Hand-over note after the customer visit

The customer builds service modules for hospitals, hotels and warehouses: shelves, lockers, disinfection masts. They don't want to develop a vehicle. They need a bare wheeled robot base, driving itself, on which they bolt their own module.

**Use**
- Carries 60 kg, with the load's centre within 40 mm of the middle of the module's bolt pattern.
- 1 m/s on indoor floors that are mopped wet; ramps of 5 degrees; floor joints and sills up to 5 mm.
- An eight-hour shift on one charge.
- Turns on the spot inside a 650 mm circle.
- Notices obstacles over at least 240 degrees, and stops before a stair edge when driving forwards at full speed.
- Has an emergency stop. Comes to rest if power or control fails, on the level and on ramps.

**Limits**
- 540 mm long, 420 mm wide and 360 mm high, including anything that swings out.
- No more than 40 kg empty, for two people to lift.

**What it must fit**
- Existing modules: six M4 threads in the top, in two rows 298 mm apart, three to a row at 146 mm. Masts: four M6 threads, 186 mm across by 114 mm along, centred 109 mm behind the middle of the first pattern.
- Module supply: 24 V, 3 A, through an XT30 plug.
- Docks already on site: two sprung contacts, 101 and 120 mm above the floor, upper one positive, 28.4 V and 7 A. The dock sends three infrared guide beams at about 175 mm. The base reverses onto it.

**Business**
- 400 a year, middle of the market on price.
- We are a general equipment maker with machining, sheet-metal, welding and coating in house. Outside we can buy castings, extrusions, mouldings, rubber, springs, forgings, printed parts and assembled circuit boards.

---

**What the ramp asks of the wheels**

1. *Load cases.* The pieces add up to about 33.5 kg empty, without leads. I take 30 kg where light is worse and 33 kg where heavy is, so 93 kg laden, which is true to about 1%. A 5 degree ramp asks 93 × 9.81 × sin 5° = 80 N, plus 18 N of rolling drag at 2%: 98 N. On 144 mm tyres that is 98 / 2 × 0.072 = 3.5 N m a wheel. 1 m/s is 133 rpm.

2. *Driven wheels in the middle, a castor at each corner.* The base then spins within a radius of about 292 mm. Driven wheels at one end, 180 mm from the middle, would swing the far corner at √(420² + 160²) = 449 mm, a 900 mm circle. The 64 mm castors sweep 56 mm round pivots 127.5 mm off centre, so they reach 367 mm across. Laden, they carry (912 − 267) / 4 = 161 N on average. With the load off centre the worst one carries about 285 N, against a rating of 50 kg.

**Keeping grip when the floor isn't flat**

3. *Sprung drive wheels.* At the foot of the ramp the floor under the drive wheels lies 150 × 210 / 360 × tan 5° = 7.7 mm below the line between the castors. Rigid axles would hang in the air there. A rocker joining drive wheel and castor would put payload on the tyres, but its arms, some 170 mm long, would swing through the space of guards and leads. Springs alone give enough, so each wheel slides vertically, 10 mm each way.

4. *One preload for every load.* The spring is 117 mm free and 70 mm fitted, at 2.25 N/mm: 106 N, plus 28 N of the wheel's own weight. Two wheels press with 267 N and pass 160 N at a friction of 0.6. At the ramp's foot 140 N remain, against the 98 N needed. A preload an eighth higher would lift an empty 30 kg base (294 N) off its castors.

**Fitting drive and guide into 320 mm**

5. *Motor in the wheel.* The tyre's inner face is 100 mm from the centreline. Two geared motors of about 120 mm can't lie in line between the wheels. A gearless hub motor of 5 N m rated and 9 N m peak covers the 3.5 N m. It turns on a 6003 and a 6001 bearing round a fixed C45 shaft, behind a lip seal.

6. *Two guide posts a side.* The 10 mm hardened posts stand 42 mm inboard of the tyre's middle. At full bump the wheel bears 156 N, a tilting moment of 6.6 N m. Two ball bushes on each post, 29 mm apart, take 6.6 / 0.029 / 2 = 114 N each. Full side grip adds 94 × 0.088 / 0.029 / 2 + 94 / 4 = 166 N. They are rated 372 N. The milled aluminium carrier clamps the shaft on two flats. Two dowels a side set the wheel's toe.

**Carrying 60 kg above an open slot**

7. *A slot for the scanner.* On top, the module would blind it. It sits in a 44.5 mm slot across the front, ahead of a wedge-shaped wall. The slot runs 217 mm back along both sides, which leaves 270 degrees clear.

8. *An inner frame carries the load.* With that slot the shell has no wall under its upper front, so I don't count on it for strength. The deck lies on two folded rails, which two cross beams and four 20 mm square tubes carry on the base plate. The base plate is 3 mm steel with two 30 mm ribs. It is narrowest beside the wheels: 128 mm wide, with a section modulus of about 1,800 mm³. The payload bends it there with at most about 29 N m, or 16 MPa. The M4 rows, 298 mm apart, set the 320 mm body width.

**Energy, stopping and seeing edges**

9. *Battery.* 25.6 V × 25 Ah = 640 Wh, or 80 W on average over eight hours. It stands low between the ribs. Its voltage reaches 28.4 V on the dock and sinks below 24 V as it empties, so a converter on the power board steps it up or down to the module's 24 V.

10. *Electric braking.* Relays short the motor windings when a stop button is pressed, the supply goes or the controller's heartbeat ends. There is no friction brake, which saves a mechanism in each wheel but gives no hold on a slope. The rear stop button lies 8 mm behind the wall and faces the dock, where a flat hand would miss it. So a second one stands 21 mm proud of the right wall, clear of the dock and within the width of the swung castors, with a 2 mm plate behind the thin sheet. A socket in the same wall takes a module's own button; under modules without one, a bridging plug closes the circuit.

11. *Drop sensors.* At the tyres' grip, (160 + 18) / 93 = 1.9 m/s² stops the laden base in 0.26 m, plus 0.1 m for a delay of 0.1 s. Two sensors look under the shell's edge at the floor 400 mm ahead of the front castor wheels.

12. *Water and leads.* A folded hood over each wheel, closed by rib, base and shell, keeps most spray off the electronics. Motor leads leave through the potted shaft, make a slack loop and end in sealed plugs above a removable tray. Printed combs keep the rising leads in lanes.

13. *Dock.* Two plated brass strips stand 3.5 mm proud of the rear wall at the dock's heights, in an insulating block. A relay and a diode keep the pack from making them live. An infrared receiver board behind a rear window looks for the beams.

**Making 400 a year**

- Shell, deck, base, brackets, guards, hoods: laser-cut sheet, folded where needed. A mould for a 480 mm body would not pay at this number. Shapes keep to straight bends, with reliefs where bends meet. Shell, base and top frame are welded, then powder-coated.
- Hubs, covers, spring caps, posts: turned. On hubs and covers, bearing seat and register are cut in one chucking.
- Carriers and charging strips: milled from two sides.
- Shafts: turned, milled and ground on their seats.
- Tyres: rubber vulcanised into two rim grooves. Stop cup: moulded ABS with 2 degrees of draft.
- Contact block, combs, plug holder: printed PA12, needing no tool.
- Bump sleeves: cut from rubber tube. Springs: coiled wire.
- Bought: motor parts, bearings, ball bushes, castors, battery, converter, scanner, camera, computer, sensors, buttons, connectors and fasteners.

**Assembly and service**

1. Weld and coat base, shell and top frame.
2. Fit castors with the drop sensors, then the motor sockets.
3. Build each motor, clamp it in its carrier and close the spring module in a bench clamp.
4. Fit the hoods, offer the modules up from below onto their dowels, plug in; add guards and tray.
5. Fit driver board, battery, camera, scanner and shelf with its boards.
6. Lower the shell, then the top frame; close deck, hatch and rear panel.
7. Calibrate; test stopping, docking and climbing.

A drive module comes out downward after its guard, the tray, its plug and four screws. The top frame and then the shell each lift off after four screws, once unplugged.

**Check against the brief**

- 60 kg: castors and base plate hold by calculation, at 285 N of 490 N and 16 MPa of 235 MPa. The top frame is to be load-tested, since the M4 rows lie 83 mm outboard of the rails' welds; the stress in the 2 mm rails must be worked out first. So must tipping, in braking and on ramps: how high does the load's centre lie in the customer's modules?
- 1 m/s and 5 degrees: met by calculation on a dry floor. Where the floor may be wet, 1 m/s is missed for now, since the drop sensors allow only 0.7 m/s there. The ramp's foot needs a friction of 0.42, so climbing wet is to be tested.
- 5 mm sills: missed from rest. A 3 mm step already asks 323 × 13.5 / 29 = 150 N, nearly all the grip. 5 mm needs a run-up of about 0.3 m/s, to be tested. When the base stops against a sill, the controller is to back it off by 0.1 m for that run-up, which takes 0.3² / (2 × 0.5) = 0.09 m.
- Size: met, 483.5 × 367 × 322 mm over strips, swung castors and screw heads, against 540 × 420 × 360 mm.
- Turning circle: met, about 584 mm of the 650 mm.
- Mass: about 33.5 kg without leads, added up from the pieces; to be weighed with the brakes. They pass the 33 kg that I reckon with, so the sums must then be redone. A second pack would add about 6 kg, and 39.5 kg leaves too little of the 40 kg for leads and brakes.
- Eight hours: to be tested with the brakes fitted and a module that draws little. Missed if it draws its full 3 A throughout, which at 90% efficiency in the converter alone takes 24 × 3 / 0.9 = 80 W, all that there is. That needs up to 80 × 8 = 640 Wh more, a second pack, with room and weight for it still to be found: does any module draw 3 A all shift?
- 240 degrees: met, 270, for obstacles that reach the scan, about 206 mm above the floor. Lower ones are left to the camera ahead and the sonars behind. What angle these cover must be worked out, and low sensors added where it falls short of 240.
- Stair edge: 0.36 m against 0.40 m by calculation on a dry, level floor. To be tested, since 2 degrees of error in a sensor's tilt use up that margin. Missed at full speed where a wet floor takes the friction below about 0.51. For now the controller must hold the base to 0.7 m/s wherever the floor may be wet. Neither this limit nor the one for ramps is set yet, only 1 m/s. With 0.07 m for the delay, it then stops within 0.36 m at 0.7² / (2 × 0.29) = 0.84 m/s², which needs a friction of (93 × 0.84 − 18) / 267 = 0.23. The sensors must look further ahead, by what braking tests on wet floors show, and from higher up, since a flatter beam makes more of an error in tilt.
- Emergency stop: fitted, one in the right wall 262 mm above the floor and one in the rear wall at 162 mm. On a ramp neither holds the base, for want of brakes.
- Stopping on failure: level floor to be tested. Ramp missed: the laden base creeps at an estimated 0.3 m/s. Each drive wheel needs a spring-applied, power-off brake of over 80 / 2 × 0.072 = 2.9 N m, which takes current, and room still to be found between hub and carrier. Below a friction of 80 / 267 = 0.30 even braked tyres slide, so holding on a wet ramp is to be tested. Until then, park it on the level, and let it onto ramps only in tests, with nobody below it.
- Module threads: met, six M4 at 298 × 146 mm and four M6 at 186 × 114 mm, centred 109 mm further back. Dock contacts: met, strips at 101 and 120 mm, the upper one positive. Module supply: met by rating, 24 V through an XT30 socket from a converter rated 4 A against the 3 A needed. The modules are to be tested on it, and its temperature at 3 A too. Finding the dock by its beams: to be tested.
- Wet floors: to be tested.
- Price: not costed.

**Trade-offs**

- Payload adds no grip.
- Going down a ramp at 1 m/s, stopping takes about 0.57 m, more than the sensors see, so the controller must slow the base to 0.7 m/s there, which takes 0.7² / (2 × 1.05) + 0.07 = 0.30 m on a dry ramp. On a wet one, stopping within 0.36 m needs a friction of (93 × 0.84 + 80 − 18) / 267 = 0.52, which I don't count on. Until braking tests there have set a safe speed, the base stays off ramps that may be wet, except in those tests.
- Nothing watches the floor behind, so it reverses slowly. That doesn't stop it at a stair, so it may reverse only over floor that its front sensors have just seen, on the way onto the dock too.
- With both wheels at full bump, 312 N would lift an empty 30 kg base slightly.
- A laden 3 g blow onto the stops would put about 1 kN on each bush, past its rating. Sills within the brief don't reach the stops.
- The rear stop button is recessed 8 mm, for fingers and not a flat hand. The right one stands proud, so a bump can press it, and the base then waits until someone releases it. Both are low, and there is none in front or on the left: modules should carry their own at hand height. Will the customer fit one to every module? If not, the base needs more buttons, in front and on the left, so this stays open.

The model that follows has neither the brakes nor drop sensors that look further ahead yet. I hold back its release until both are put right.

design.py (build123d, millimetres) builds the pieces and their assembly, and ends with product, the parts list, where each made piece names the folder of its shop programs. Its other words: bodies: what moves as one, the first standing still; joins: how the copies of a body hold; joints: a tree, each at 0 in the pose drawn; stops: copies that meet at the end of a range; rolls: how it runs on the floor; springs: their two ends; cables: drawn only; order: each copy with the way it comes from, and how far; show: about six seconds of the product at work; along: threaded on before the wire is fixed; carries: the load of its use; yearly: how many are made in a year; spec: the ratings, loads, sizes and flows of such a product; drives: what moves each axis; tools: tool points with their payload. Part 1 of 3:

FILE: design.py
"""Wheeled robot base: a welded steel shell with a lidar slot, two sprung hub motors and four castors.
The front faces -y and the robot's left is +x."""

import math

from build123d import *


# Shell
LENGTH, WIDTH, HEIGHT = 480, 320, 319
SKIRT_Z = 95  # lower edge of the shell
SKIN = 1.2  # shell sheet
SHEET = 2  # brackets and guards
PLATE = 3  # base and ribs
DECK_T = 2.5
DECK_Z = HEIGHT - DECK_T
SEAM_Y = 220  # butt welds of the right wall, ground flush
FRONT_R, REAR_R = 15, 5  # upright corners
BROW_R = 2 * SKIN  # sharp corners over the slot take a bend radius
SLOT_Z0, SLOT_Z1, SLOT_END_Y = 185, 229.5, -23
NOSE_Y, NOSE_W = -141, 70
SLOT_LAP = 5  # floor and ceiling run on behind the wedge
LIDAR_Y, LIDAR_HOLE = -183, 52
GRILLE_PITCH, GRILLE_HOLE, SPEAKER_SCREWS, SPEAKER_Z = 3, 1.6, (24, 29), 205.5
SPEAKER_FRAME, SPEAKER_DEPTH = (32, 35, 1.5), 12
SPEAKER_Y = NOSE_Y + SKIN + 1.5  # on four clinch nuts
FRONT_WINDOW, FRONT_WINDOW_Z = (71, 27), 121
SIDE_STOP_AT, STOP_PLATE, MODULE_STOP_AT = (63, 262), (60, 40), (-37, 262)  # y and height in the right wall; a module's plug stays clear of a hand on the button
REAR_WINDOW, REAR_WINDOW_Z = (55, 37), 175.5
WINDOW_T, WINDOW_LAP = 3, 5
GAP = 0.3  # round pieces that sit in an opening of the shell
LUG_X, LUG_Y, LUG_W, LUG_H, LUG_L = 92, 216, 40, 20, 30

# Rear face
PANEL, PANEL_Z, PANEL_SCREWS = (170, 75), 268, (161, 66)
VENT_PITCH, VENT_HOLE, VENT_COUNT, VENT_DROP = 4.5, 2.5, (35, 5), 20
STOP_AT, CUP_MOUTH, STOP_RECESS = (70, 162), 50, 8  # the head's face lies so far behind the wall
STOP_HEAD_D, STOP_HEIGHT, STOP_STROKE = 26, 21, 4  # height and stroke
CUP_DEPTH = STOP_RECESS + STOP_HEIGHT
CUP_BORE, CUP_DRAFT, CUP_BLEND = 60, 2, 8  # wider than the mouth: 16 all round the latched head, for finger and thumb to twist it
CUP_WALL, CUP_STUDS = 3, 80
STOP_HOLE, STOP_NOTCH = 16.3, (1.8, 9.8)  # keyed 16 mm cut-out to IEC 60947-5-1; the notch's width and reach
ANTENNA, ANTENNA_AT = (34, 8, 0.8), (48, 280)  # on the plastic panel, 15 or more from all steel
JACK_AT, BUTTON_AT = (-67.5, 167), (-99, 167)
TAB_W, TAB_Z = 109, 62
SONAR_AT = [(13.5, 77), (-13.5, 77)]
CONTACT_Z, CONTACT_PITCH, STRIP, STRIP_PROUD, BOSS_PROUD = 110.5, 19, (76, 10), 3.5, 2
BOSS = (STRIP[0] + 2.6, STRIP[1] + 2.6)
STRIP_T, STRIP_PITCH, TERMINAL_SLEEVE, BLOCK_STUDS = 10, 25, 3, 92
FLANGE_T = 3  # of the cup and the contact block
DOCK_STUDS = 62

# Deck
HATCH, HATCH_Y, HATCH_GAP = (244, 334), 48, 0.5
HATCH_SCREWS = [(s * 115, HATCH_Y + t * 160) for s in (1, -1) for t in (-1, 1)]
DECK_SCREWS = [(s * 149, y) for s in (1, -1) for y in (-163, 208)]
MODULE_Y, MODULE_PITCH = 16, (298, 146)  # payload face: six M4 on 298 x 292, with the load's centre within 40 of its middle
MODULE_THREADS = [(s * MODULE_PITCH[0] / 2, MODULE_Y + t * MODULE_PITCH[1]) for s in (1, -1) for t in (-1, 0, 1)]
PAYLOAD_THREADS = [(s * 93, y) for s in (1, -1) for y in (68, 182)]  # four M6 on 186 x 114, for the mast at the back of a module
CABLE_SLOT, CABLE_SLOT_Y = (32, 11), 226

# Base and top frame
BASE_W, BASE_L = 316, 444
BASE_Z = SKIRT_Z - PLATE
BASE_FLANGE, TONGUE_W, TONGUE_Y = 40, 88, -234
RIB_X, RIB_H, CROSS_RIB_YS, CROSS_RIB_H = 60, 30, (-148, 206), 20
RIB_L = CROSS_RIB_YS[1] - CROSS_RIB_YS[0] - PLATE
TUBE, TUBE_WALL, TUBE_R, FOOT_H = 20, 2, 3, 8
BEAM_YS = (-104, 194)
UPRIGHTS = [(s * 46, y) for y in BEAM_YS for s in (1, -1)]
RAIL_X0, RAIL_X1, RAIL_L, RAIL_H = 66, 157.5, 450, 26
RAIL_NOTCH, RAIL_NOTCH_R = (80, 8), 6  # in the left rail's inner flange, over the battery and driver leads
BEAM_Z = DECK_Z - 2 * SHEET - TUBE
UPRIGHT_L = BEAM_Z - SKIRT_Z - FOOT_H
GROMMET_Y, GROMMET_HOLE = -69, 20

# Castors
CASTORS = [(s * 127.5, t * 180) for t in (-1, 1) for s in (1, -1)]
CASTOR_D, CASTOR_W, CASTOR_TRAIL = 64, 27, 24
CASTOR_FLANGE, CASTOR_CROWN, CASTOR_HOOD, CASTOR_FORK = 58, 54, 52, 43
CASTOR_LEG_T = 3  # the legs stand out of the hood as upright ribs
CASTOR_CROWN_Z, CASTOR_BROW_Z, CASTOR_LEG_Z = 78, 70, 22
CASTOR_FLANGE_T, CASTOR_HOLES = 8, 30

# Drive wheels; lengths along the axle count outward from the middle of the tyre
AXLE_Y, WHEEL_X = -6, 121
TYRE_D, TYRE_W, TYRE_CROWN = 144, 42, 6.5
AXLE_Z = TYRE_D / 2
RIM_D, RIM_HALF = 118, 20
RIM_GROOVE, RIM_GROOVE_US = (4, 1.5), (-10, 10)  # width and depth; the tyre is vulcanised into them
CONE_D0, CONE_D1, HUB_FACE = 110, 92, 32
REGISTER_D, COVER_SEAT, COVER_FACE, COVER_PCD = 115, -17, -26, 107
COVER_CONE, COVER_BOSS_D = (98, 84), 44
RING_D, RING_BORE, RING_SPAN, HUB_FLOOR, HUB_ROOM_D = 100, 89, (-10, 16), 21, 94
STATOR_D, STATOR_BORE, STACK_SPAN, END_WINDING = 88, 54, (-9, 15), 4.5
SLOTS, POLES = 24, 20
TOOTH_W, COIL_WS, COIL_H, POLE_T = 5, (7.8, 10), 10, 2  # the coils widen with their slots; the poles are N35SH magnets
INNER_BEARING, OUTER_BEARING, SEAL = (17, 35, 10), (12, 28, 8), (17, 30, 7)  # seats for 6003, 6001 and a DIN 3760 seal
TIGHT, SLIP = 0.01, 0.01  # a side: the outer rings turn under the load and are pressed, the inner rings slide on
SHIM, END_PLAY = (12, 18, 0.5), 0.05  # the shim at the small bearing is picked to leave this play
COLLAR_D, COLLAR_SPAN = 22, (-8, 4)
SHAFT_END, SHAFT_BORE, FLATS = -56, 9, 14  # flush with the carrier, with which it rises into the base's opening
SHANK_D, SHAFT_SHOULDER = INNER_BEARING[0] - 2 * SLIP, HUB_FLOOR - END_PLAY - SHIM[2]
STATOR_SEAT_D, KEY, KEY_DEPTH = 15, (5, 10), 3  # keyway to DIN 6885
KEY_AT = COLLAR_SPAN[1] + 0.5 + KEY[1] / 2
GROOVE_D, GROOVE_W = 14.3, 1.1  # for a DIN 471 circlip
LEAD_SLOT, LEAD_HOLE, LEAD_HOLE_R = (10, 7), 11, 18.5
READER_SCREWS = [(14, 14), (14, -14)]
SPACER_L = 5
READER_U = COLLAR_SPAN[1] - SPACER_L
READER_T, READER_CHIP, READER_GAP, MAGNET_T = 1, 1.1, 0.5, 3  # the gap lies in the middle of the 1 mm that the chip reads across
PHASE_D, PHASE_STEP, SENSOR_LEAD_D = 2, 2.1, 3.2  # leads through the shaft
PHASE_WAY = [(-LEAD_HOLE_R, -1.5), (-2, -1.5), (-2, SHAFT_END)]
SENSOR_WAY = [(14, READER_U + 1.7), (1.7, READER_U + 1.7), (1.7, SHAFT_END)]
BEND = 3.3  # of every lead, in diameters

# Suspension
GUARD_L, GUARD_X0, GUARD_X1, GUARD_Z = 165, 35, 158, 36
GUARD_HOLES = [(77, 45), (93, 45)]  # x and height, in both legs
GUARD_SCREWS = [(x, t * 92) for x in (80, 120) for t in (-1, 1)]
HOUSING_XS, HOUSING_L, HOUSING_H, HOUSING_T = (62, 158), 158, 81.5, 1.5
HOUSING_STUDS = [(x, t * 92) for x in (100, 142) for t in (-1, 1)]
TRAVEL = 10  # each way
POST_X, POST_Y, POST_D, POST_THREAD = 79, 32, 10, 12  # ground h6 shaft
SPIGOT_HOLE, SPIGOT_PLAY, SPIGOT_L = 8, 0.04, 3.5  # at both ends of a post
HAT_W, HAT_SPAN, HAT_L, HAT_T, HAT_Z0, HAT_Z1 = 28, 104, 158, 4, 37, 170  # the feet of both brackets lie under the base
HAT_BOLTS = [(s * 7, t * 67) for s in (-1, 1) for t in (-1, 1)]
HAT_DOWELS, DOWEL, DOWEL_HOLE = [(0, -74), (0, 74)], (4, 10), 4.2  # they set the wheel's toe; the holes' play takes up the error of their pitch
CARRIER, CARRIER_DROP = (28, 90, 66), 17  # it reaches so far under the axle
CARRIER_RISE = CARRIER[2] - CARRIER_DROP
CLAMP_SLOT, CLAMP_GAP, CAP_L, CAP_T, CAP_SCREW_Y, CAP_THREAD = INNER_BEARING[0], 0.5, 39, 8, 14, 14
BUSH_D, BUSH_L, CLIP_GROOVE = 19, 29, (20, 1.1)  # two LM10UU on each post, between DIN 472 circlips
BUSH_Z = AXLE_Z - CARRIER_DROP + CARRIER[2] / 2  # where the two meet
SPRING_D, SPRING_WIRE, SPRING_COILS, SPRING_FREE = 23.5, 2.2, 11, 117  # 2.25 N/mm
POCKET_D, POCKET_DEPTH = 25, 28  # the spring's seat in the carrier
SEAT_T, SEAT_SPIGOT = 3, (18, 20)  # of the spring cap; spigot and pocket keep the spring straight
RUBBER_D, RUBBER_BORE = 24, 9  # stretched onto the post; the sleeves are 80 Shore A, which keeps the motor leads off the base
POST_Z0, POST_Z1 = HAT_Z0 + HAT_T, HAT_Z1 - HAT_T
POST_L = POST_Z1 - POST_Z0 + 2 * SPIGOT_L
SPRING_Z = AXLE_Z + CARRIER_RISE - POCKET_DEPTH
SPRING_L = POST_Z1 - SEAT_T - SPRING_Z
SLEEVE_L = POST_Z1 - AXLE_Z - CARRIER_RISE - TRAVEL
WASHER_T = AXLE_Z - CARRIER_DROP - TRAVEL - POST_Z0
FLAT_END = POST_X + CARRIER[0] / 2 - WHEEL_X

# Under the base
TRAY_W, TRAY_L, TRAY_Z, SKID, SKID_T = 66, 156, 37, (58, 144), 4
TRAY_STUDS = [(s * 18, t * 88) for s in (1, -1) for t in (-1, 1)]
SKID_HOLES = (48, 130)
PLUG_X, PLUG_Y, PLUG_L, PLUG_SHANK = 13, -30, 36, 12  # the motors' connectors, in the tray at axle height
HOLDER_T, HOLDER_SCREWS = 4, [(10, 18), (-10, 18)]  # of their holder
LOOP_X, LOOP_Y = 48, 40  # the motor leads' slack loop
BOX_W, BOX_Y0, BOX_Y1 = 108, 202, 238
BOX_SCREWS = [(64, 214), (-64, 214)]

# Battery, sensors and shelf
BATTERY, BATTERY_Y = (114, 220, 130), 55
PAD_T, PAD_FITTED = 5, 3.5  # the straps squeeze the foam by 30%
BATTERY_Z = SKIRT_Z + PAD_FITTED
STRAP_Z = BATTERY_Z + BATTERY[2] + PAD_FITTED
OUTLET_Y, OUTLET_Z = 146, 205  # of the battery leads
STRAP_X, STRAP_W, STRAP_T, STRAP_STUD_Y = 25, 20, PLATE, 125
STRAP_STUDS = [(s * STRAP_X, BATTERY_Y + t * STRAP_STUD_Y) for s in (1, -1) for t in (-1, 1)]
CAMERA_Y, CAMERA_SCREW_X, CAMERA_PLUG_X = -211, 22.5, 36
DROP_X, DROP_Y, DROP_TILT = CASTORS[0][0], -205.5, 16  # they look down under the skirt, 400 ahead of each front castor's wheel; a laden stop takes 360
DROP_BODY, DROP_RISE, DROP_PITCH = (18, 28, 16), 16, 14
CAMERA_FEET = [(30, -223), (-30, -223)]
LIDAR_HEAD_D = 40
LIDAR_Z, LIDAR_BODY, LIDAR_SCREWS, LIDAR_FEET = 143, 56, (34, 24), (84, 24)
SHELF_Z, SHELF_W, SHELF_Y0, SHELF_Y1, SHELF_POST_D = 238, 136, -90, 170, 12
SHELF_POSTS = [(s * 48, y) for s in (1, -1) for y in (-80, 173)]
FAN_Y, FAN_Z, FAN_PITCH = 213, 269, 32
SOCKET_Z, SOCKET_FLANGE, SOCKET_BODY = 308, (26, 10, 2), (10.2, 5.2, 5)  # of the payload socket, under the cable slot
SOCKET_SCREWS, XT30_PITCH = [(9.5, 0), (-9.5, 0)], 5
BOARD_T, BOARD_Z = 1.6, 248
COMPUTER, COMPUTER_Y, COMPUTER_HOLES = (120, 100), -30, (110, 84)
IMU_Y, IMU_HOLES = 38, 32
POWER_BOARD, POWER_Y, POWER_HOLES = (124, 112), 112, (110, 102)
CONVERTER = (58, 37, 12.7)  # a quarter brick in the middle of the power board
DRIVER_BOARD, DRIVER_AT, DRIVER_HOLES, DRIVER_LIFT = (90, 116), (107.5, -147), (78, 66), 30  # inside the body, ahead of the left wheel
DRIVER_Z = SKIRT_Z + DRIVER_LIFT
RESISTOR, RESISTOR_Y, RESISTOR_PITCH = (70, 28, 14), -130, 80  # the base is its heat sink
DOCK_BOARD, DOCK_Y = (36, 74), 227.8
READER_RADII, READER_EDGE = (12, 26), 6
COMPUTER_FRONT = {"left drop": 28, "camera": 14, "speaker": 0, "lidar": -14, "right drop": -28}  # sockets
COMPUTER_REAR = {"power": -36, "link": -20, "imu": 0, "antenna": 40}  # headers

# Sockets on the boards: x, y and height
POWER_SOCKETS = {"battery": (52, OUTLET_Y - POWER_Y, 16), "stop": (54, 16, 7), "left sonar": (54, 1, 6), "driver": (52, -20, 16), "control": (54, -38, 7),
                 "strips": (-54, 40, 11), "jack": (-54, 29, 10), "button": (-54, 18, 6), "dock": (-54, 3, 7), "right sonar": (-54, -14, 6),
                 "power": (COMPUTER_REAR["power"], -49, 10), "link": (COMPUTER_REAR["link"], -49, 7), "fan": (30, 50, 7), "payload": (15, 50, 13),
                 "side stop": (0, -49, 7), "module stop": (14, -49, 7)}
DRIVER_SOCKETS = {"supply": (-33, -20, 16), "control": (-22, -32, 7), "resistor": (-4, -20, 11), "phases": (-17, 47, 23), "sensors": (-40, 47, 6)}  # the last two on both sides
XT60_PITCH, PHASE_PITCH = 7.2, 7.62
XT60_PLUG, XT60_LEADS = 14, ("battery", "driver")  # an XT60 plug stands so far out of its socket
PHASE_HEADER, PHASE_BACK = (3 * PHASE_PITCH, 8.6, 12), 3.8  # GMSTBVA 2,5/3-G-7,62, and its back from the row of pins
PHASE_PLUG, PHASE_NOSE = (3 * PHASE_PITCH, 15, 10), 8.2  # GMSTB 2,5/3-ST-7,62; its screw block ends 3.8 short of the wheel housing
DOCK_SOCKET, READER_SOCKET, READER_HALL = (11, 0, 5), (16, 0, 3), (22.3, 9)
READER_TRACK_R = (INNER_BEARING[1] + 1 + COVER_BOSS_D) / 4

# Harness
ARCH_Z, RISER_Y = 280, -104  # where the leads cross to the shelf, and where the front ones rise
LANES = {"battery": (80, 3.6, XT60_PITCH), "driver": (80, 3.6, XT60_PITCH), "control": (96, 4.5, 0), "stop": (90, 4.5, 0), "left sonar": (100, 3, 0),  # x, diameter, pitch of a pair
         "jack": (-81, 4, 0), "strips": (-86, 3.2, 4), "dock": (-92, 3.5, 0), "button": (BUTTON_AT[0], 3, 0), "right sonar": (-106, 3, 0)}
COMB_X, COMB_SPAN, COMB_T, COMB_SCREWS = 57, (68, 159), 3, (84, 140)
FRONT_LEADS = {"left drop": 3, "camera": 4, "speaker": 2.4, "lidar": 4, "right drop": 3}  # diameters
FRONT_COMB_NUTS = [(21, SHELF_Y0 + 5), (-21, SHELF_Y0 + 5)]
ROOF_Z = SKIRT_Z + HOUSING_H + 2.5  # the driver's leads lie on the left wheel housing
MOTOR_LANE_Y = -90  # the motor cables pass between shelf post and upright

UP = (Align.CENTER, Align.CENTER, Align.MIN)
CUT = Mode.SUBTRACT
FLOAT = {3: 4, 4: 5.2, 5: 6.2, 6: 7}  # screw holes that take up the tolerance of bends and welds
CORE = {2: 1.6, 2.5: 2.05, 3: 2.5, 4: 3.3, 5: 4.2, 6: 5}  # tap drills


def grid(pitches, y=0):
    """The four corners of a hole pattern."""
    return [(s * pitches[0] / 2, y + t * pitches[1] / 2) for s in (1, -1) for t in (-1, 1)]


def both_sides(spots, x=0):
    """Places on the left drive module, and the same on the right one, which is turned half round."""
    return [(s * (x + u), AXLE_Y + s * v) for s in (1, -1) for u, v in spots]


LUG_SCREWS = grid((2 * LUG_X, 2 * LUG_Y))
CASTOR_HOLE_SPOTS = [(x + u, y + v) for x, y in CASTORS for u, v in grid((CASTOR_HOLES, CASTOR_HOLES))]
DROP_FOOT_Y = CASTORS[0][1] - CASTOR_HOLES / 2  # the foremost castor screws also hold the drop sensors' brackets
CASTOR_SCREWS = [spot for spot in CASTOR_HOLE_SPOTS if spot[1] > DROP_FOOT_Y]
DROP_FEET = [spot for spot in CASTOR_HOLE_SPOTS if spot not in CASTOR_SCREWS]
COMB_NUTS = [(s * COMB_X, y) for s in (1, -1) for y in COMB_SCREWS]
MAGNET_SEAT = READER_U - READER_T - READER_CHIP - READER_GAP - MAGNET_T
UPPER_STUDS = STRAP_STUDS + grid(LIDAR_FEET, LIDAR_Y) + both_sides(HOUSING_STUDS)
LOWER_STUDS = [(u, AXLE_Y + v) for u, v in TRAY_STUDS]
DRIVER_STUDS = [(DRIVER_AT[0] + u, v) for u, v in grid(DRIVER_HOLES, DRIVER_AT[1])]
RESISTOR_SCREWS = [(s * RESISTOR_PITCH / 2, RESISTOR_Y) for s in (1, -1)]
HOLDER_THREADS = [(u, PLUG_Y + v) for u, v in HOLDER_SCREWS]
BASE_NUTS = both_sides(GUARD_SCREWS) + BOX_SCREWS
RAIL_NUTS = DECK_SCREWS + HATCH_SCREWS
BOARD_SCREWS = grid(COMPUTER_HOLES, COMPUTER_Y) + grid(POWER_HOLES, POWER_Y) + [(IMU_HOLES / 2, IMU_Y), (-IMU_HOLES / 2, IMU_Y)]


def block(x0, x1, y0, y1, z0, z1, mode=Mode.ADD):
    with Locations(((x0 + x1) / 2, (y0 + y1) / 2, (z0 + z1) / 2)):
        Box(abs(x1 - x0), abs(y1 - y0), abs(z1 - z0), mode=mode)


def rod(d, z0, z1, mode=Mode.ADD):
    with Locations((0, 0, (z0 + z1) / 2)):
        Cylinder(d / 2, abs(z1 - z0), mode=mode)


def drill(d, spots, plane=Plane.XY):
    """Through holes, square to a plane."""
    with Locations(*[plane.location * Pos(*spot) for spot in spots]):
        Cylinder(d / 2, 2 * LENGTH, mode=CUT)


def outline(points, plane=Plane.XZ):
    """A closed profile; on XZ it is a half section for revolving."""
    with BuildSketch(plane) as profile:
        Polygon(*points, align=None)
    return profile.sketch


def folded(points, t, plane=Plane.XY, r=None):
    """Section of a folded sheet. The points follow one face, the metal lies to their left, r is the inside radius."""
    near = [Vector(p) for p in points]
    ways = [(b - a).normalized() for a, b in zip(near, near[1:])]
    pairs = list(zip(ways[:1] + ways, ways + ways[-1:]))
    far = [p + Vector(-(a + b).Y, (a + b).X) * (t / (1 + a.dot(b))) for p, (a, b) in zip(near, pairs)]
    with BuildSketch(plane) as section:
        Polygon(*near, *far[::-1], align=None)
        for p, q, (a, b) in list(zip(near, far, pairs))[1:-1]:
            outer, inner = (p, q) if a.cross(b).Z > 0 else (q, p)
            fillet(section.vertices().sort_by_distance(inner)[0], r or t)
            fillet(section.vertices().sort_by_distance(outer)[0], (r or t) + t)
    return section.sketch


def hat(length, span, height, t, plane):
    """Hat section with its feet on the sketch's x axis; span and height are outside sizes."""
    a, b = length / 2, span / 2 - t
    return folded([(-a, 0), (-b, 0), (-b, height - t), (b, height - t), (b, 0), (a, 0)], t, plane)


def hanging_hat(length, span, depth, t, plane):
    """The same, hung under the sketch's x axis."""
    a, b = length / 2, span / 2 - t
    return folded([(a, 0), (b, 0), (b, t - depth), (-b, t - depth), (-b, 0), (-a, 0)], t, plane)


# ---- Shell: heights count from the floor

def make_shell():
    """One sheet makes the left side, the rear wall and the two front bands."""
    x, y = WIDTH / 2, LENGTH / 2
    with BuildPart() as shell:
        extrude(folded([(x, SLOT_END_Y), (x, y), (-x, y), (-x, SEAM_Y)], SKIN, Plane.XY.offset(SKIRT_Z), REAR_R - SKIN), DECK_Z - SKIRT_Z)
        for z0, z1, radius in ((SKIRT_Z, SLOT_Z0, FRONT_R), (SLOT_Z1, DECK_Z, BROW_R)):
            extrude(folded([(-x, -SEAM_Y), (-x, -y), (x, -y), (x, SLOT_END_Y)], SKIN, Plane.XY.offset(z0), radius - SKIN), z1 - z0)
        block(-TAB_W / 2, TAB_W / 2, y - SKIN, y, TAB_Z, SKIRT_Z)
        with BuildSketch(Plane.XZ.offset(y)):
            with Locations((0, FRONT_WINDOW_Z)):
                Rectangle(*FRONT_WINDOW)
        extrude(amount=-SKIN, mode=CUT)
        with BuildSketch(Plane.XZ.offset(-y)):
            with Locations((0, PANEL_Z)):
                Rectangle(PANEL[0] + 2 * HATCH_GAP, PANEL[1] + 2 * HATCH_GAP)
            with Locations((0, REAR_WINDOW_Z)):
                Rectangle(*REAR_WINDOW)
            with Locations((0, CONTACT_Z)), GridLocations(0, CONTACT_PITCH, 1, 2):
                SlotOverall(BOSS[0] + 2 * GAP, BOSS[1] + 2 * GAP)
            with Locations(STOP_AT):
                Circle(CUP_MOUTH / 2)
            with Locations(JACK_AT):
                Circle(8.3 / 2)  # for an M8 barrel socket
            with Locations(BUTTON_AT):
                Circle(19.3 / 2)  # for a 19 mm panel button
            with Locations(*SONAR_AT):
                Circle(16.3 / 2)  # for M16 sensors
        extrude(amount=SKIN, mode=CUT)
    return shell.part


def make_right_wall():
    with BuildPart() as wall:
        block(0, SKIN, -SEAM_Y, SEAM_Y, SKIRT_Z, DECK_Z)
        block(0, SKIN, -SEAM_Y, SLOT_END_Y, SLOT_Z0, SLOT_Z1, CUT)
        with BuildSketch(Plane.YZ):
            with Locations(SIDE_STOP_AT):
                Circle(STOP_HOLE / 2)
                Rectangle(*STOP_NOTCH, align=(Align.CENTER, Align.MIN))
            with Locations(MODULE_STOP_AT):
                Circle(16.3 / 2)  # for an M16 socket
        extrude(amount=SKIN, mode=CUT)
    return wall.part


def wedge_line():
    x, y = WIDTH / 2 - SKIN, SLOT_END_Y + 1
    return [(-x, y), (-NOSE_W / 2, NOSE_Y), (NOSE_W / 2, NOSE_Y), (x, y)]


def slot_plan(radius):
    """Floor or ceiling of the slot, inside the walls."""
    x, front = WIDTH / 2 - SKIN, SKIN - LENGTH / 2
    with BuildSketch() as plan:
        Polygon((x, front), *[(u, v + SLOT_LAP) for u, v in wedge_line()[::-1]], (-x, front), align=None)
        fillet(plan.vertices().group_by(Axis.Y)[0], radius - SKIN)
    return plan.sketch


def make_slot_floor():
    with BuildPart() as floor:
        extrude(slot_plan(FRONT_R), SKIN)
        drill(LIDAR_HOLE, [(0, LIDAR_Y)])
    return floor.part


def make_slot_ceiling():
    with BuildPart() as ceiling:
        extrude(slot_plan(BROW_R), SKIN)
    return ceiling.part


def make_wedge_wall():
    grille = [(i * GRILLE_PITCH, k * GRILLE_PITCH) for i in range(-5, 6) for k in range(-5, 6) if abs(i) + abs(k) <= 6]
    with BuildPart() as wall:
        extrude(folded(wedge_line(), SKIN, Plane.XY.offset(SLOT_Z0 - SPEAKER_Z)), SLOT_Z1 - SLOT_Z0)
        drill(GRILLE_HOLE, grille, Plane.XZ)
        drill(4.2, grid(SPEAKER_SCREWS), Plane.XZ)  # for M2 clinch nuts
    return wall.part


def make_shell_lug():
    with BuildPart() as lug:
        extrude(folded([(0, LUG_H), (0, 0), (LUG_L, 0)], PLATE, Plane.YZ), LUG_W / 2, both=True)
        drill(5.4, [(0, LENGTH / 2 - SKIN - LUG_Y)])  # for an M4 clinch nut
    return lug.part


def make_panel_ledge():
    with BuildPart() as ledge:
        with BuildSketch():
            RectangleRounded(PANEL[0] + 18, PANEL[1] + 18, 3)
        extrude(amount=DECK_T)
        with BuildSketch() as opening:
            Rectangle(PANEL[0] - 8, PANEL[1] - 8)
            chamfer(opening.vertices(), 7)
        extrude(amount=DECK_T, mode=CUT)
        drill(2.5, grid(PANEL_SCREWS))  # M2.5
    return ledge.part


def make_stop_plate():
    """Stiffens the right wall behind its stop button."""
    with BuildPart() as plate:
        with BuildSketch():
            RectangleRounded(*STOP_PLATE, 3)
        extrude(amount=SHEET)
        drill(STOP_HOLE, [(0, 0)])
        block(-STOP_NOTCH[0] / 2, STOP_NOTCH[0] / 2, 0, STOP_NOTCH[1], 0, SHEET, CUT)
    return plate.part


def make_service_panel():
    with BuildPart() as panel:
        with BuildSketch():
            RectangleRounded(*PANEL, 1)
            with Locations((0, -VENT_DROP)), GridLocations(VENT_PITCH, VENT_PITCH, *VENT_COUNT):
                Circle(VENT_HOLE / 2, mode=CUT)
        extrude(amount=SHEET)
        with Locations(Plane.XY.offset(SHEET)), Locations(*grid(PANEL_SCREWS)):
            CounterSinkHole(2.9 / 2, 5.6 / 2, counter_sink_angle=90)
    return panel.part


def make_deck():
    with BuildPart() as deck:
        with BuildSketch() as plan:
            Rectangle(WIDTH, LENGTH)
            fillet(plan.vertices().group_by(Axis.Y)[-1], REAR_R)
            fillet(plan.vertices().group_by(Axis.Y)[0], BROW_R)
            with Locations((0, HATCH_Y)):
                RectangleRounded(HATCH[0] + 2 * HATCH_GAP, HATCH[1] + 2 * HATCH_GAP, 2 + HATCH_GAP, mode=CUT)
            with Locations((0, CABLE_SLOT_Y)):
                RectangleRounded(*CABLE_SLOT, 1.5, mode=CUT)
        extrude(amount=DECK_T)
        drill(FLOAT[3], DECK_SCREWS)
        drill(4.5, MODULE_THREADS)
    return deck.part


def make_hatch():
    with BuildPart() as hatch:
        with BuildSketch():
            with Locations((0, HATCH_Y)):
                RectangleRounded(*HATCH, 2)
        extrude(amount=DECK_T)
        drill(6.6, PAYLOAD_THREADS)
        with Locations(Plane.XY.offset(DECK_T)), Locations(*HATCH_SCREWS):
            CounterSinkHole(3.4 / 2, 6.72 / 2, counter_sink_angle=90)
    return hatch.part


# ---- Fittings of the shell: z = 0 is the outer face of the wall, +z points out

def window(size):
    with BuildPart() as pane:
        with BuildSketch(Plane.XY.offset(-WINDOW_T)):
            RectangleRounded(size[0] + 2 * WINDOW_LAP, size[1] + 2 * WINDOW_LAP, 2)
        extrude(amount=WINDOW_T - SKIN)
        with BuildSketch(Plane.XY.offset(-SKIN)):
            RectangleRounded(size[0] - 2 * GAP, size[1] - 2 * GAP, 0.5)
        extrude(amount=SKIN)
    return pane.part


def make_front_window():
    return window(FRONT_WINDOW)


def make_rear_window():
    return window(REAR_WINDOW)


def bowl(wall=0):
    """The room in the stop cup, or, with its wall, the cup's outside."""
    r, depth = CUP_BORE / 2 + wall, CUP_DEPTH + wall
    with BuildPart() as body:
        revolve(outline([(0, -SKIN), (r, -SKIN), (r - (depth - SKIN) * math.tan(math.radians(CUP_DRAFT)), -depth), (0, -depth)]), Axis.Z)
        fillet(body.edges().filter_by(GeomType.CIRCLE).sort_by(Axis.Z)[0], CUP_BLEND + wall)
    return body.part


def make_stop_cup():
    """Lies behind the wall, whose hole is its mouth."""
    with BuildPart() as cup:
        with BuildSketch(Plane.XY.offset(-SKIN)):
            Circle(CUP_BORE / 2 + CUP_WALL + 2)
            SlotOverall(CUP_STUDS + 12, 26, rotation=90)
        extrude(amount=-FLANGE_T)
        add(bowl(CUP_WALL))
        fillet(cup.edges().filter_by(GeomType.CIRCLE).group_by(Axis.Z)[-2].sort_by(SortBy.LENGTH)[-1], 1)  # root of the flange
        add(bowl(), mode=CUT)
        drill(STOP_HOLE, [(0, 0)])
        block(-STOP_NOTCH[0] / 2, STOP_NOTCH[0] / 2, 0, STOP_NOTCH[1], -CUP_DEPTH - CUP_WALL, -CUP_DEPTH, CUT)
        drill(6, [(0, CUP_STUDS / 2), (0, -CUP_STUDS / 2)])
    return cup.part


def make_contact_block():
    floor = STRIP_PROUD - STRIP_T
    with BuildPart() as insulator:
        with BuildSketch(Plane.XY.offset(-SKIN)):
            RectangleRounded(BLOCK_STUDS + 11, CONTACT_PITCH + 21, 4)
        extrude(amount=-FLANGE_T)
        with BuildSketch(Plane.XY.offset(floor - 2.5)):
            with GridLocations(0, CONTACT_PITCH, 1, 2):
                SlotOverall(*BOSS)
        extrude(amount=BOSS_PROUD - floor + 2.5)
        with BuildSketch(Plane.XY.offset(floor)):
            with GridLocations(0, CONTACT_PITCH, 1, 2):
                SlotOverall(STRIP[0] + 0.5, STRIP[1] + 0.5)
        extrude(amount=STRIP_T, mode=CUT)
        drill(3.6, [(x, t * CONTACT_PITCH / 2) for x in (0, -STRIP_PITCH) for t in (1, -1)])
        drill(6.5, [(STRIP_PITCH, t * CONTACT_PITCH / 2) for t in (1, -1)])  # the leads clamp on brass sleeves, clear of the plastic
        drill(6, [(BLOCK_STUDS / 2, 0), (-BLOCK_STUDS / 2, 0)])
    return insulator.part


def make_charging_strip():
    with BuildPart() as strip:
        with BuildSketch():
            SlotOverall(*STRIP)
        extrude(amount=STRIP_T)
        chamfer(strip.edges().group_by(Axis.Z)[-1], 0.5)
        with GridLocations(STRIP_PITCH, 0, 3, 1):
            rod(3, 0, 6.5, CUT)  # M3
            rod(2.5, 0, 7.5, CUT)
    return strip.part


# ---- Base and top frame

def make_base_plate():
    x, well, way, notch = BASE_W / 2, TYRE_D / 2 + 4, HAT_SPAN / 2 + HAT_T + 0.5, DROP_BODY[0] / 2 + 2
    with BuildPart() as base:
        extrude(folded([(-x, BASE_FLANGE), (-x, 0), (x, 0), (x, BASE_FLANGE)], PLATE, Plane.XZ), BASE_L / 2, both=True)
        block(-TONGUE_W / 2, TONGUE_W / 2, TONGUE_Y, -BASE_L / 2, 0, PLATE)
        block(-28, 28, BOX_Y0 + 6, BASE_L / 2, 0, PLATE, CUT)  # way for the sonars and their leads
        for s in (1, -1):  # openings for the wheel, its suspension and a drop sensor
            block(s * (POST_X + HAT_W / 2), s * x, AXLE_Y - well, AXLE_Y + well, 0, 4 * PLATE, CUT)
            block(s * (POST_X - HAT_W / 2 - 1), s * x, AXLE_Y - way, AXLE_Y + way, 0, PLATE, CUT)
            block(s * DROP_X - notch, s * DROP_X + notch, -BASE_L / 2, DROP_Y - 4, 0, PLATE, CUT)
        drill(GROMMET_HOLE, [(0, GROMMET_Y)])
        drill(6.6, CASTOR_HOLE_SPOTS)
        drill(FLOAT[6], UPRIGHTS)
        drill(5.5, SHELF_POSTS)
        drill(FLOAT[4], LUG_SCREWS)
        drill(4.5, CAMERA_FEET)
        drill(7.2, BASE_NUTS + both_sides(HAT_BOLTS, POST_X))  # for M5 weld nuts, DIN 929
        drill(4, UPPER_STUDS + LOWER_STUDS + both_sides(HAT_DOWELS, POST_X))  # for M4 clinch studs and m6 dowels
        drill(3, DRIVER_STUDS + RESISTOR_SCREWS + HOLDER_THREADS)  # for M3 clinch studs; M3
    return base.part


def make_rib():
    with BuildPart() as rib:
        with BuildSketch() as side:
            Rectangle(RIB_L, RIB_H, align=(Align.CENTER, Align.MIN))
            chamfer(side.vertices().group_by(Axis.Y)[-1], RIB_H - CROSS_RIB_H)
        extrude(amount=PLATE)
    return rib.part


def make_cross_rib():
    with BuildPart() as rib:
        with BuildSketch() as side:
            Rectangle(BASE_W - 2 * PLATE, CROSS_RIB_H, align=(Align.CENTER, Align.MIN))
            chamfer(side.vertices().group_by(Axis.Y)[0], PLATE + 1)  # clears the base's bends
        extrude(amount=PLATE)
    return rib.part


def square_tube():
    with BuildSketch() as section:
        RectangleRounded(TUBE, TUBE, TUBE_R)
        RectangleRounded(TUBE - 2 * TUBE_WALL, TUBE - 2 * TUBE_WALL, TUBE_R - TUBE_WALL, mode=CUT)
    return section.sketch


def make_upright():
    with BuildPart() as upright:
        extrude(square_tube(), UPRIGHT_L)
    return upright.part


def make_upright_foot():
    with BuildPart() as foot:
        Box(TUBE, TUBE, FOOT_H, align=UP)
        drill(6, [(0, 0)])  # M6
    return foot.part


def make_cross_beam():
    with BuildPart() as beam:
        extrude(square_tube(), RAIL_X0, both=True)
        drill(4, [(0, 0)], Plane.XZ)  # vent
    return beam.part


def rail_channel():
    with BuildPart() as rail:
        extrude(folded([(RAIL_X1, -RAIL_H), (RAIL_X1, 0), (RAIL_X0, 0), (RAIL_X0, -RAIL_H)], SHEET, Plane.XZ), RAIL_L / 2, both=True)
        drill(8.2, PAYLOAD_THREADS)  # for M6 weld nuts, DIN 929
        drill(4.2, RAIL_NUTS)  # for M3 clinch nuts
        drill(5.4, MODULE_THREADS)  # for M4 clinch nuts
    return rail.part


def make_left_rail():
    y = POWER_Y + sum(POWER_SOCKETS[name][1] for name in XT60_LEADS) / 2
    with BuildPart() as rail:
        add(rail_channel())
        with BuildSketch(Plane.YZ.offset(RAIL_X0)):
            with Locations((y, -RAIL_H)):
                RectangleRounded(RAIL_NOTCH[0], 2 * RAIL_NOTCH[1], RAIL_NOTCH_R)
        extrude(amount=SHEET, mode=CUT)
    return rail.part


def make_right_rail():
    with BuildPart() as rail:
        add(rail_channel())
        mirror(about=Plane.YZ, mode=Mode.REPLACE)
    return rail.part


def make_socket_tab():
    with BuildPart() as tab:
        block(-16, 16, BEAM_YS[1] + TUBE / 2 - CABLE_SLOT_Y, 8, -SHEET, 0)
        fillet(tab.edges().filter_by(Axis.Z).group_by(Axis.Y)[-1], 4)
        with BuildSketch():
            RectangleRounded(SOCKET_BODY[0] + 0.6, SOCKET_BODY[1] + 0.6, 0.5)  # for an XT30 panel socket
        extrude(amount=-SHEET, mode=CUT)
        drill(3, SOCKET_SCREWS)  # M3
    return tab.part


# ---- Under the base: z = 0 is the base's underside

def make_wheel_guard():
    y, depth, well = GUARD_L / 2, BASE_Z - GUARD_Z, TYRE_D / 2 + 2
    x0, x1 = GUARD_SCREWS[0][0] - 10, GUARD_SCREWS[-1][0] + 10
    with BuildPart() as guard:
        extrude(folded([(GUARD_X0, -y), (GUARD_X1, -y), (GUARD_X1, y), (GUARD_X0, y)], SHEET), -depth)
        block(GUARD_X1 - SHEET, GUARD_X1, -well, well, 0, 8)  # closes the wheel opening behind the shell
        block(x0 - SHEET, x1 + SHEET, -y, y, -3 * SHEET, 0, CUT)  # bend reliefs
        plane = Plane.YZ.offset(x0)
        extrude(folded([(y + 18, 0), (y - SHEET, 0), (y - SHEET, -4 * SHEET)], SHEET, plane), x1 - x0)
        extrude(folded([(SHEET - y, -4 * SHEET), (SHEET - y, 0), (-y - 18, 0)], SHEET, plane), x1 - x0)
        drill(FLOAT[5], GUARD_SCREWS)
        drill(2.5, [(x, z - BASE_Z) for x, z in GUARD_HOLES], Plane.XZ)
    return guard.part


def make_driver_tray():
    """Covers the plugs and leads between driver and motors; nothing is wired to it."""
    x, y, depth, bend = TRAY_W / 2, TRAY_L / 2, BASE_Z - TRAY_Z, 2 * SHEET
    with BuildPart() as tray:
        extrude(hanging_hat(TRAY_L + 36, TRAY_L, depth, SHEET, Plane.YZ), x - bend - 1, both=True)
        extrude(folded([(-x, -1), (-x, -depth), (x, -depth), (x, -1)], SHEET, Plane.XZ), y - bend - 1, both=True)
        for t in (1, -1):
            block(-x, x, t * (y - SHEET), t * y, bend + 2 - depth, -bend - 2)
        block(-x, x, LOOP_Y - AXLE_Y - 12, LOOP_Y - AXLE_Y + 12, 22 - depth, 0, CUT)  # way for the motor leads
        drill(FLOAT[4], TRAY_STUDS)
        drill(3.4, grid(SKID_HOLES))
    return tray.part


def make_skid_plate():
    with BuildPart() as skid:
        with BuildSketch():
            RectangleRounded(*SKID, 3)
        extrude(amount=SKID_T)
        drill(3, grid(SKID_HOLES))  # M3
    return skid.part


def make_lead_holder():
    """Hangs in the tray, and carries the two motor sockets; y = 0 is the face toward the plugs."""
    x, axis, foot = 2 * PLUG_X, AXLE_Z - BASE_Z, HOLDER_SCREWS[0][1] + 6
    with BuildPart() as holder:
        block(-x, x, -HOLDER_T, 0, axis - PLUG_X, 0)
        fillet(holder.edges().filter_by(Axis.Y).group_by(Axis.Z)[0], 5)
        block(-x, x, 0, foot, -PLATE, 0)
        extrude(outline([(0, 0), (foot, 0), (foot, -PLATE), (0, axis)], Plane.YZ), 1.2, both=True)
        drill(16.4, [(PLUG_X, axis), (-PLUG_X, axis)], Plane.XZ)
        drill(3.6, HOLDER_SCREWS)
    return holder.part


def make_sensor_box():
    depth, x, y = BASE_Z - TAB_Z, BOX_W / 2 - 2 * SHEET - 1, BOX_Y0 + 2 * SHEET + 1
    with BuildPart() as box:
        extrude(hanging_hat(BOX_W + 36, BOX_W, depth, SHEET, Plane.XZ.offset(-y)), y - BOX_Y1)
        extrude(folded([(BOX_Y0, -1), (BOX_Y0, -depth), (y + 2, -depth)], SHEET, Plane.YZ), x, both=True)
        drill(FLOAT[5], BOX_SCREWS)
    return box.part


# ---- Suspension

def post_bracket(section):
    """A hat that holds one end of both posts; its fitted holes are reamed in one jig after bending."""
    with BuildPart() as bracket:
        extrude(section, HAT_W / 2, both=True)
        drill(5.5, HAT_BOLTS)
        drill(DOWEL_HOLE, HAT_DOWELS)
        drill(SPIGOT_HOLE, [(0, POST_Y), (0, -POST_Y)])
    return bracket.part


def make_suspension_bracket():
    with BuildPart() as bracket:
        add(post_bracket(hanging_hat(HAT_L, HAT_SPAN, BASE_Z - HAT_T - HAT_Z0, HAT_T, Plane.YZ)))
        drill(10, [(0, CAP_SCREW_Y), (0, -CAP_SCREW_Y)])  # a driver reaches the clamp screws from below
    return bracket.part


def make_upper_bracket():
    with BuildPart() as bracket:
        add(post_bracket(hat(HAT_L, HAT_SPAN, HAT_Z1 - BASE_Z + HAT_T, HAT_T, Plane.YZ)))
        drill(5.5, [(0, 0)])  # for the spring cap's screw
    return bracket.part


def make_wheel_housing():
    """Hood over a tyre and its suspension; the rib, the base and the shell close it."""
    (x0, x1), y, t = HOUSING_XS, HOUSING_L / 2, HOUSING_T
    bend, length, flange = 2 * t, HOUSING_L + 48, BASE_W / 2 - PLATE
    with BuildPart() as housing:
        extrude(hat(length, HOUSING_L, HOUSING_H, t, Plane.YZ.offset(x0 + bend + 1)), x1 - x0 - bend - 1)
        extrude(folded([(x0 + 2 * bend, HOUSING_H), (x0, HOUSING_H), (x0, RIB_H - 10)], t, Plane.XZ), y - bend - 1.5, both=True)
        block(x0, x0 + t, t + 0.5 - y, y - t - 0.5, RIB_H - 10, HOUSING_H - bend - 2)
        for s in (1, -1):
            block(x0, x0 + 2 * bend, s * (y - t), s * y, bend + 2, HOUSING_H - bend - 2)
        block(flange - 0.5, x1, -length, length, 0, BASE_FLANGE - PLATE + 1, CUT)  # clear of the base's flange
        block(flange - PLATE - 1, x1, -length, length, 0, bend + 2, CUT)  # and of its bend
        drill(FLOAT[4], HOUSING_STUDS)
        drill(13, GUARD_SCREWS)
    return housing.part


def post(d, length, thread):
    """A round post, tapped at both ends."""
    with BuildPart() as bar:
        rod(d, 0, length)
        chamfer(bar.edges().filter_by(GeomType.CIRCLE), 0.5)
        for end, way in ((0, 1), (length, -1)):
            rod(thread, end, end + way * POST_THREAD, CUT)
            rod(CORE[thread], end, end + way * (POST_THREAD + 2), CUT)
    return bar.part


def post_end():
    """Radius and depth along a guide post's spigot and shoulder."""
    r, c = (SPIGOT_HOLE - SPIGOT_PLAY) / 2, 0.3
    return [(r - c, 0), (r, -c), (r, -SPIGOT_L), (POST_D / 2 - c, -SPIGOT_L), (POST_D / 2, -SPIGOT_L - c)]


def make_guide_post():
    side = [(r, -z) for r, z in post_end()] + [(r, POST_L + z) for r, z in post_end()[::-1]]
    with BuildPart() as bar:
        revolve(outline([(0, 0), *side, (0, POST_L)]), Axis.Z)
        for end, way in ((0, 1), (POST_L, -1)):
            rod(5, end, end + way * POST_THREAD, CUT)  # M5
            rod(CORE[5], end, end + way * (POST_THREAD + 2), CUT)
    return bar.part


def make_wheel_carrier():
    """Rides on the shaft's upper flat; the deep bridge over it keeps the bushes in line when the clamp is tight."""
    x, land, middle = CARRIER[0] / 2, CLAMP_GAP - FLATS / 2, BUSH_Z - AXLE_Z
    with BuildPart() as carrier:
        with Locations((0, 0, -CARRIER_DROP)):
            Box(*CARRIER, align=UP)
        block(-x, x, -CAP_L / 2 - 0.5, CAP_L / 2 + 0.5, -CARRIER_DROP, land, CUT)
        block(-x, x, -CLAMP_SLOT / 2, CLAMP_SLOT / 2, -CARRIER_DROP, FLATS / 2, CUT)
        drill(BUSH_D, [(0, POST_Y), (0, -POST_Y)])  # H7
        chamfer(carrier.edges().filter_by(GeomType.CIRCLE), 0.3)
        rod(POCKET_D, CARRIER_RISE - POCKET_DEPTH, CARRIER_RISE, CUT)
        with GridLocations(0, 2 * POST_Y, 1, 2):
            for s in (1, -1):
                rod(CLIP_GROOVE[0], middle + s * BUSH_L, middle + s * (BUSH_L + CLIP_GROOVE[1]), CUT)
        with GridLocations(0, 2 * CAP_SCREW_Y, 1, 2):
            rod(5, land, land + CAP_THREAD, CUT)  # M5
            rod(CORE[5], land, land + CAP_THREAD + 3, CUT)
    return carrier.part


def make_clamp_cap():
    with BuildPart() as cap:
        Box(CARRIER[0], CAP_L, CAP_T, align=UP)
        drill(5.5, [(0, CAP_SCREW_Y), (0, -CAP_SCREW_Y)])
    return cap.part


def spring_cap_profile():
    """Radius and height from the spigot's end to the top; z = 0 bears on the spring."""
    r, z = SEAT_SPIGOT[0] / 2, -SEAT_SPIGOT[1]
    return [(r - 1, z), (r, z + 1), (r, 0), (SPRING_D / 2, 0), (SPRING_D / 2, SEAT_T)]


def make_spring_cap():
    side = spring_cap_profile()
    with BuildPart() as cap:
        revolve(outline([(0, side[0][1]), *side, (0, SEAT_T)]), Axis.Z)
        rod(5, SEAT_T - POST_THREAD, SEAT_T, CUT)  # M5
        rod(CORE[5], SEAT_T - POST_THREAD - 2, SEAT_T, CUT)
    return cap.part


def ring(bore, d, length):
    with BuildPart() as tube:
        rod(d, 0, length)
        rod(bore, 0, length, CUT)
    return tube.part


def make_spring():
    return ring(SPRING_D - 2 * SPRING_WIRE, SPRING_D, SPRING_L)


def make_bump_sleeve():
    return ring(RUBBER_BORE, RUBBER_D, SLEEVE_L)


def make_rebound_washer():
    return ring(RUBBER_BORE, RUBBER_D, WASHER_T)


# ---- Hub motor: z runs outward along the axle, -x is up

def shaft_profile():
    """Radius and place along the outside, from the tip to the clamped end."""
    tip, shoulder, c = HUB_FLOOR + OUTER_BEARING[2], SHAFT_SHOULDER, 0.5
    a, b, collar, d = OUTER_BEARING[0] / 2 - SLIP, STATOR_SEAT_D / 2 + TIGHT, COLLAR_D / 2, SHANK_D / 2
    return [(a - c, tip), (a, tip - c), (a, shoulder), (b - 0.3, shoulder), (b, shoulder - 0.8), (b, COLLAR_SPAN[1]), (collar, COLLAR_SPAN[1]),
            (collar, COLLAR_SPAN[0]), (d, COLLAR_SPAN[0]), (d, SHAFT_END + c), (d - c, SHAFT_END)]

def make_motor_shaft():
    side, middle = shaft_profile(), sum(COLLAR_SPAN) / 2
    with BuildPart() as shaft:
        revolve(outline([(0, side[0][1]), *side, (0, SHAFT_END)]), Axis.Z)
        add(Pos(0, 0, STACK_SPAN[1]) * ring(GROOVE_D, COLLAR_D, GROOVE_W), mode=CUT)
        rod(SHAFT_BORE, SHAFT_END, middle + LEAD_SLOT[0] / 2, CUT)
        for s in (1, -1):
            block(s * FLATS / 2, s * COLLAR_D, -COLLAR_D, COLLAR_D, SHAFT_END, FLAT_END, CUT)
        with BuildSketch(Plane.YZ):
            with Locations((0, middle)):
                SlotOverall(*LEAD_SLOT, rotation=90)
        extrude(amount=COLLAR_D, both=True, mode=CUT)
        with BuildSketch(Plane.XZ.offset(KEY_DEPTH - STATOR_SEAT_D / 2)):
            with Locations((0, KEY_AT)):
                SlotOverall(KEY[1], KEY[0], rotation=90)
        extrude(amount=-KEY[0], mode=CUT)
    return shaft.part


def make_lead_potting():
    """Fills the shaft's bore and slots round the leads: it seals the motor, takes their pull and keeps them off the steel."""
    middle = sum(COLLAR_SPAN) / 2
    with BuildPart() as potting:
        with BuildSketch(Plane.YZ):
            with Locations((0, middle)):
                SlotOverall(*LEAD_SLOT, rotation=90)
        extrude(amount=COLLAR_D, both=True)
        rod(COLLAR_D, *COLLAR_SPAN, Mode.INTERSECT)
        rod(SHAFT_BORE, SHAFT_END, middle + LEAD_SLOT[0] / 2)
        for corners, d, width in ((PHASE_WAY, PHASE_D, PHASE_D + 2 * PHASE_STEP), (SENSOR_WAY, SENSOR_LEAD_D, 0)):
            with BuildLine(Plane.XZ) as path:
                FilletPolyline(*corners, radius=BEND * d)
            with BuildSketch(Plane.YZ.offset(corners[0][0])), Locations((0, corners[0][1])):
                if width:
                    SlotOverall(width + 0.1, d + 0.1)
                else:
                    Circle(d / 2 + 0.05)
            sweep(path=path.line, mode=CUT)
    return potting.part


def make_stator_hub():
    with BuildPart() as hub:
        rod(STATOR_BORE - 0.06, COLLAR_SPAN[1], STACK_SPAN[1])
        drill(STATOR_SEAT_D, [(0, 0)])
        chamfer(hub.edges().filter_by(GeomType.CIRCLE), 0.6)
        block(-KEY[0] / 2, KEY[0] / 2, 0, STATOR_SEAT_D / 2 + 2.3, *STACK_SPAN, CUT)
        drill(LEAD_HOLE, [(-LEAD_HOLE_R, 0)])
        drill(3, READER_SCREWS)  # M3
    return hub.part


def hub_outside():
    r = RIM_D / 2
    return [(CONE_D1 / 2, HUB_FACE), (CONE_D0 / 2, RIM_HALF), (r - 0.5, RIM_HALF), (r, RIM_HALF - 0.5), (r, -RIM_HALF)]


def hub_inside():
    seat, room, bearing, end = RING_D / 2, HUB_ROOM_D / 2, OUTER_BEARING[1] / 2 - TIGHT, HUB_FLOOR + OUTER_BEARING[2]
    return [(REGISTER_D / 2, -RIM_HALF), (REGISTER_D / 2, COVER_SEAT), (seat + 0.5, COVER_SEAT), (seat, COVER_SEAT + 0.5), (seat, RING_SPAN[1]), (room, RING_SPAN[1]),
            (room, HUB_FLOOR), (bearing + 0.5, HUB_FLOOR), (bearing, HUB_FLOOR + 0.5), (bearing, end), (bearing - 3, end), (bearing - 3, end + 1)]


def rim_ribs():
    """What the grooves take from the rim, and the tyre fills."""
    width, depth = RIM_GROOVE
    return [Pos(0, 0, u - width / 2) * ring(RIM_D - 2 * depth, RIM_D + 2, width) for u in RIM_GROOVE_US]


def make_wheel_hub():
    inside = hub_inside()
    with BuildPart() as hub:
        revolve(outline([(0, HUB_FACE), *hub_outside(), *inside, (0, inside[-1][1])]), Axis.Z)
        add(rim_ribs(), mode=CUT)
        with PolarLocations(COVER_PCD / 2, 6):
            rod(3, COVER_SEAT, COVER_SEAT + 8, CUT)  # M3
            rod(2.5, COVER_SEAT, COVER_SEAT + 10, CUT)
    return hub.part


def cover_profiles():
    """The cover's inner side, outer side and bore."""
    r, boss, bearing, seal, top = REGISTER_D / 2 - 0.02, COVER_BOSS_D / 2, INNER_BEARING[1] / 2 - TIGHT, SEAL[1] / 2, MAGNET_SEAT
    shoulder = COLLAR_SPAN[0] - INNER_BEARING[2]
    inner = [(boss, top), (boss, COVER_SEAT), (r - 0.5, COVER_SEAT), (r, COVER_SEAT - 0.5), (r, -RIM_HALF)]
    outer = [(COVER_CONE[0] / 2, -RIM_HALF), (COVER_CONE[1] / 2, COVER_FACE)]
    bore = [(seal + 0.5, COVER_FACE), (seal, COVER_FACE + 0.5), (seal, shoulder), (bearing, shoulder), (bearing, top - 0.5), (bearing + 0.5, top)]
    return inner, outer, bore


def make_hub_cover():
    with BuildPart() as cover:
        revolve(outline(sum(cover_profiles(), [])), Axis.Z)
        with PolarLocations(COVER_PCD / 2, 6):
            rod(3.4, -RIM_HALF, COVER_SEAT, CUT)
    return cover.part


def make_tyre():
    """Vulcanised onto the rim, with a lip over each of its edges."""
    r, lip, shoulder, half = RIM_D / 2, RIM_D / 2 - 0.5, TYRE_D / 2 - TYRE_CROWN, TYRE_W / 2
    with BuildPart() as tyre:
        with BuildSketch(Plane.XZ):
            with BuildLine():
                Polyline((shoulder, half), (lip, half), (lip, RIM_HALF), (r, RIM_HALF - 0.5), (r, -RIM_HALF), (lip, -RIM_HALF), (lip, -half), (shoulder, -half))
                ThreePointArc((shoulder, -half), (TYRE_D / 2, 0), (shoulder, half))
            make_face()
        revolve(axis=Axis.Z)
        add(rim_ribs())
    return tyre.part


def make_stator_stack():
    yoke, shoe = STATOR_BORE / 2 + 4, STATOR_D / 2 - 2
    with BuildPart() as stack:
        with BuildSketch(Plane.XY.offset(STACK_SPAN[0])):
            Circle(STATOR_D / 2)
            Circle(shoe, mode=CUT)
            with PolarLocations(shoe + 1, SLOTS, 180 / SLOTS):
                Rectangle(4, 2, mode=CUT)
            with PolarLocations((yoke + shoe) / 2, SLOTS):
                Rectangle(shoe - yoke + 1, TOOTH_W)
            Circle(yoke)
            Circle(STATOR_BORE / 2, mode=CUT)
        extrude(amount=STACK_SPAN[1] - STACK_SPAN[0])
    return stack.part


def make_stator_windings():
    start, length = STATOR_BORE / 2 + 4.5, STACK_SPAN[1] - STACK_SPAN[0]
    with BuildPart() as coil:
        for r, width in zip((start, start + COIL_H), COIL_WS):
            with BuildSketch(Plane.YZ.offset(r)):
                with Locations((0, sum(STACK_SPAN) / 2)):
                    SlotOverall(length + 2 * END_WINDING, width, rotation=90)
        loft()
        block(0, STATOR_D / 2, -TOOTH_W / 2, TOOTH_W / 2, *STACK_SPAN, CUT)
    with BuildPart() as windings:
        with PolarLocations(0, SLOTS):
            add(coil.part)
        with BuildSketch(Plane.XY.offset(STACK_SPAN[1] + 0.5)):  # ring that links the coils
            Circle(start + 1)
            Circle(start - 3, mode=CUT)
        extrude(amount=3)
    return windings.part


def make_hall_board():
    z = STACK_SPAN[0] - END_WINDING
    with BuildPart() as board:
        revolve(outline([(31, z - 1.2), (43.8, z - 1.2), (43.8, z), (31, z)], Plane.XZ.rotated((0, 0, -30))), Axis.Z, 60)
        with PolarLocations(42.9, 3, -24, 72):
            block(-0.7, 0.7, -2, 2, z, STACK_SPAN[0])  # the three sensors, at the tooth tips
    return board.part


def make_magnet_ring():
    iron = RING_BORE / 2 + POLE_T
    with BuildPart() as rotor:
        with BuildSketch(Plane.XY.offset(RING_SPAN[0])):
            Circle(iron)
            Circle(RING_BORE / 2, mode=CUT)
            with PolarLocations(iron - 1, POLES):
                Rectangle(5, 2, mode=CUT)
            add(Face(Wire.make_circle(RING_D / 2 - 0.03), [Wire.make_circle(iron)]))
        extrude(amount=RING_SPAN[1] - RING_SPAN[0])
    return rotor.part


def make_encoder_ring():
    return ring(INNER_BEARING[1] + 1, COVER_BOSS_D, MAGNET_T)


def make_shaft_seal():
    bore, r, w = SHANK_D / 2, SEAL[1] / 2, SEAL[2]
    with BuildPart() as seal:
        revolve(outline([(bore + 1, 0), (r, 0), (r, w), (r - 1.5, w), (r - 1.5, 1.5), (bore + 2.2, 1.5), (bore + 2.2, w - 1), (bore + 0.8, w - 1), (bore, w - 2),
                         (bore, w - 2.4), (bore + 1, 2)]), Axis.Z)
    return seal.part


def make_key():
    with BuildPart() as key:
        with BuildSketch():
            SlotOverall(KEY[1], KEY[0])
        extrude(amount=KEY[0])
    return key.part


def make_circlip():
    inner, lug, gap, width = GROOVE_D / 2, 3.6, 3.3, 3.4
    with BuildPart() as clip:
        with BuildSketch():
            with Locations((0, 0.45)):
                Circle(inner + 1.75)
            with Locations((0, -0.6 * inner)):
                Rectangle(gap + 2 * width, inner + lug, align=(Align.CENTER, Align.MAX))
            Circle(inner + lug, mode=Mode.INTERSECT)
            Circle(inner, mode=CUT)
            Rectangle(gap, inner + 2 * lug, align=(Align.CENTER, Align.MAX), mode=CUT)
        extrude(amount=1)
        drill(1.7, [(s * (gap + width) / 2, -8.4) for s in (1, -1)])
    return clip.part
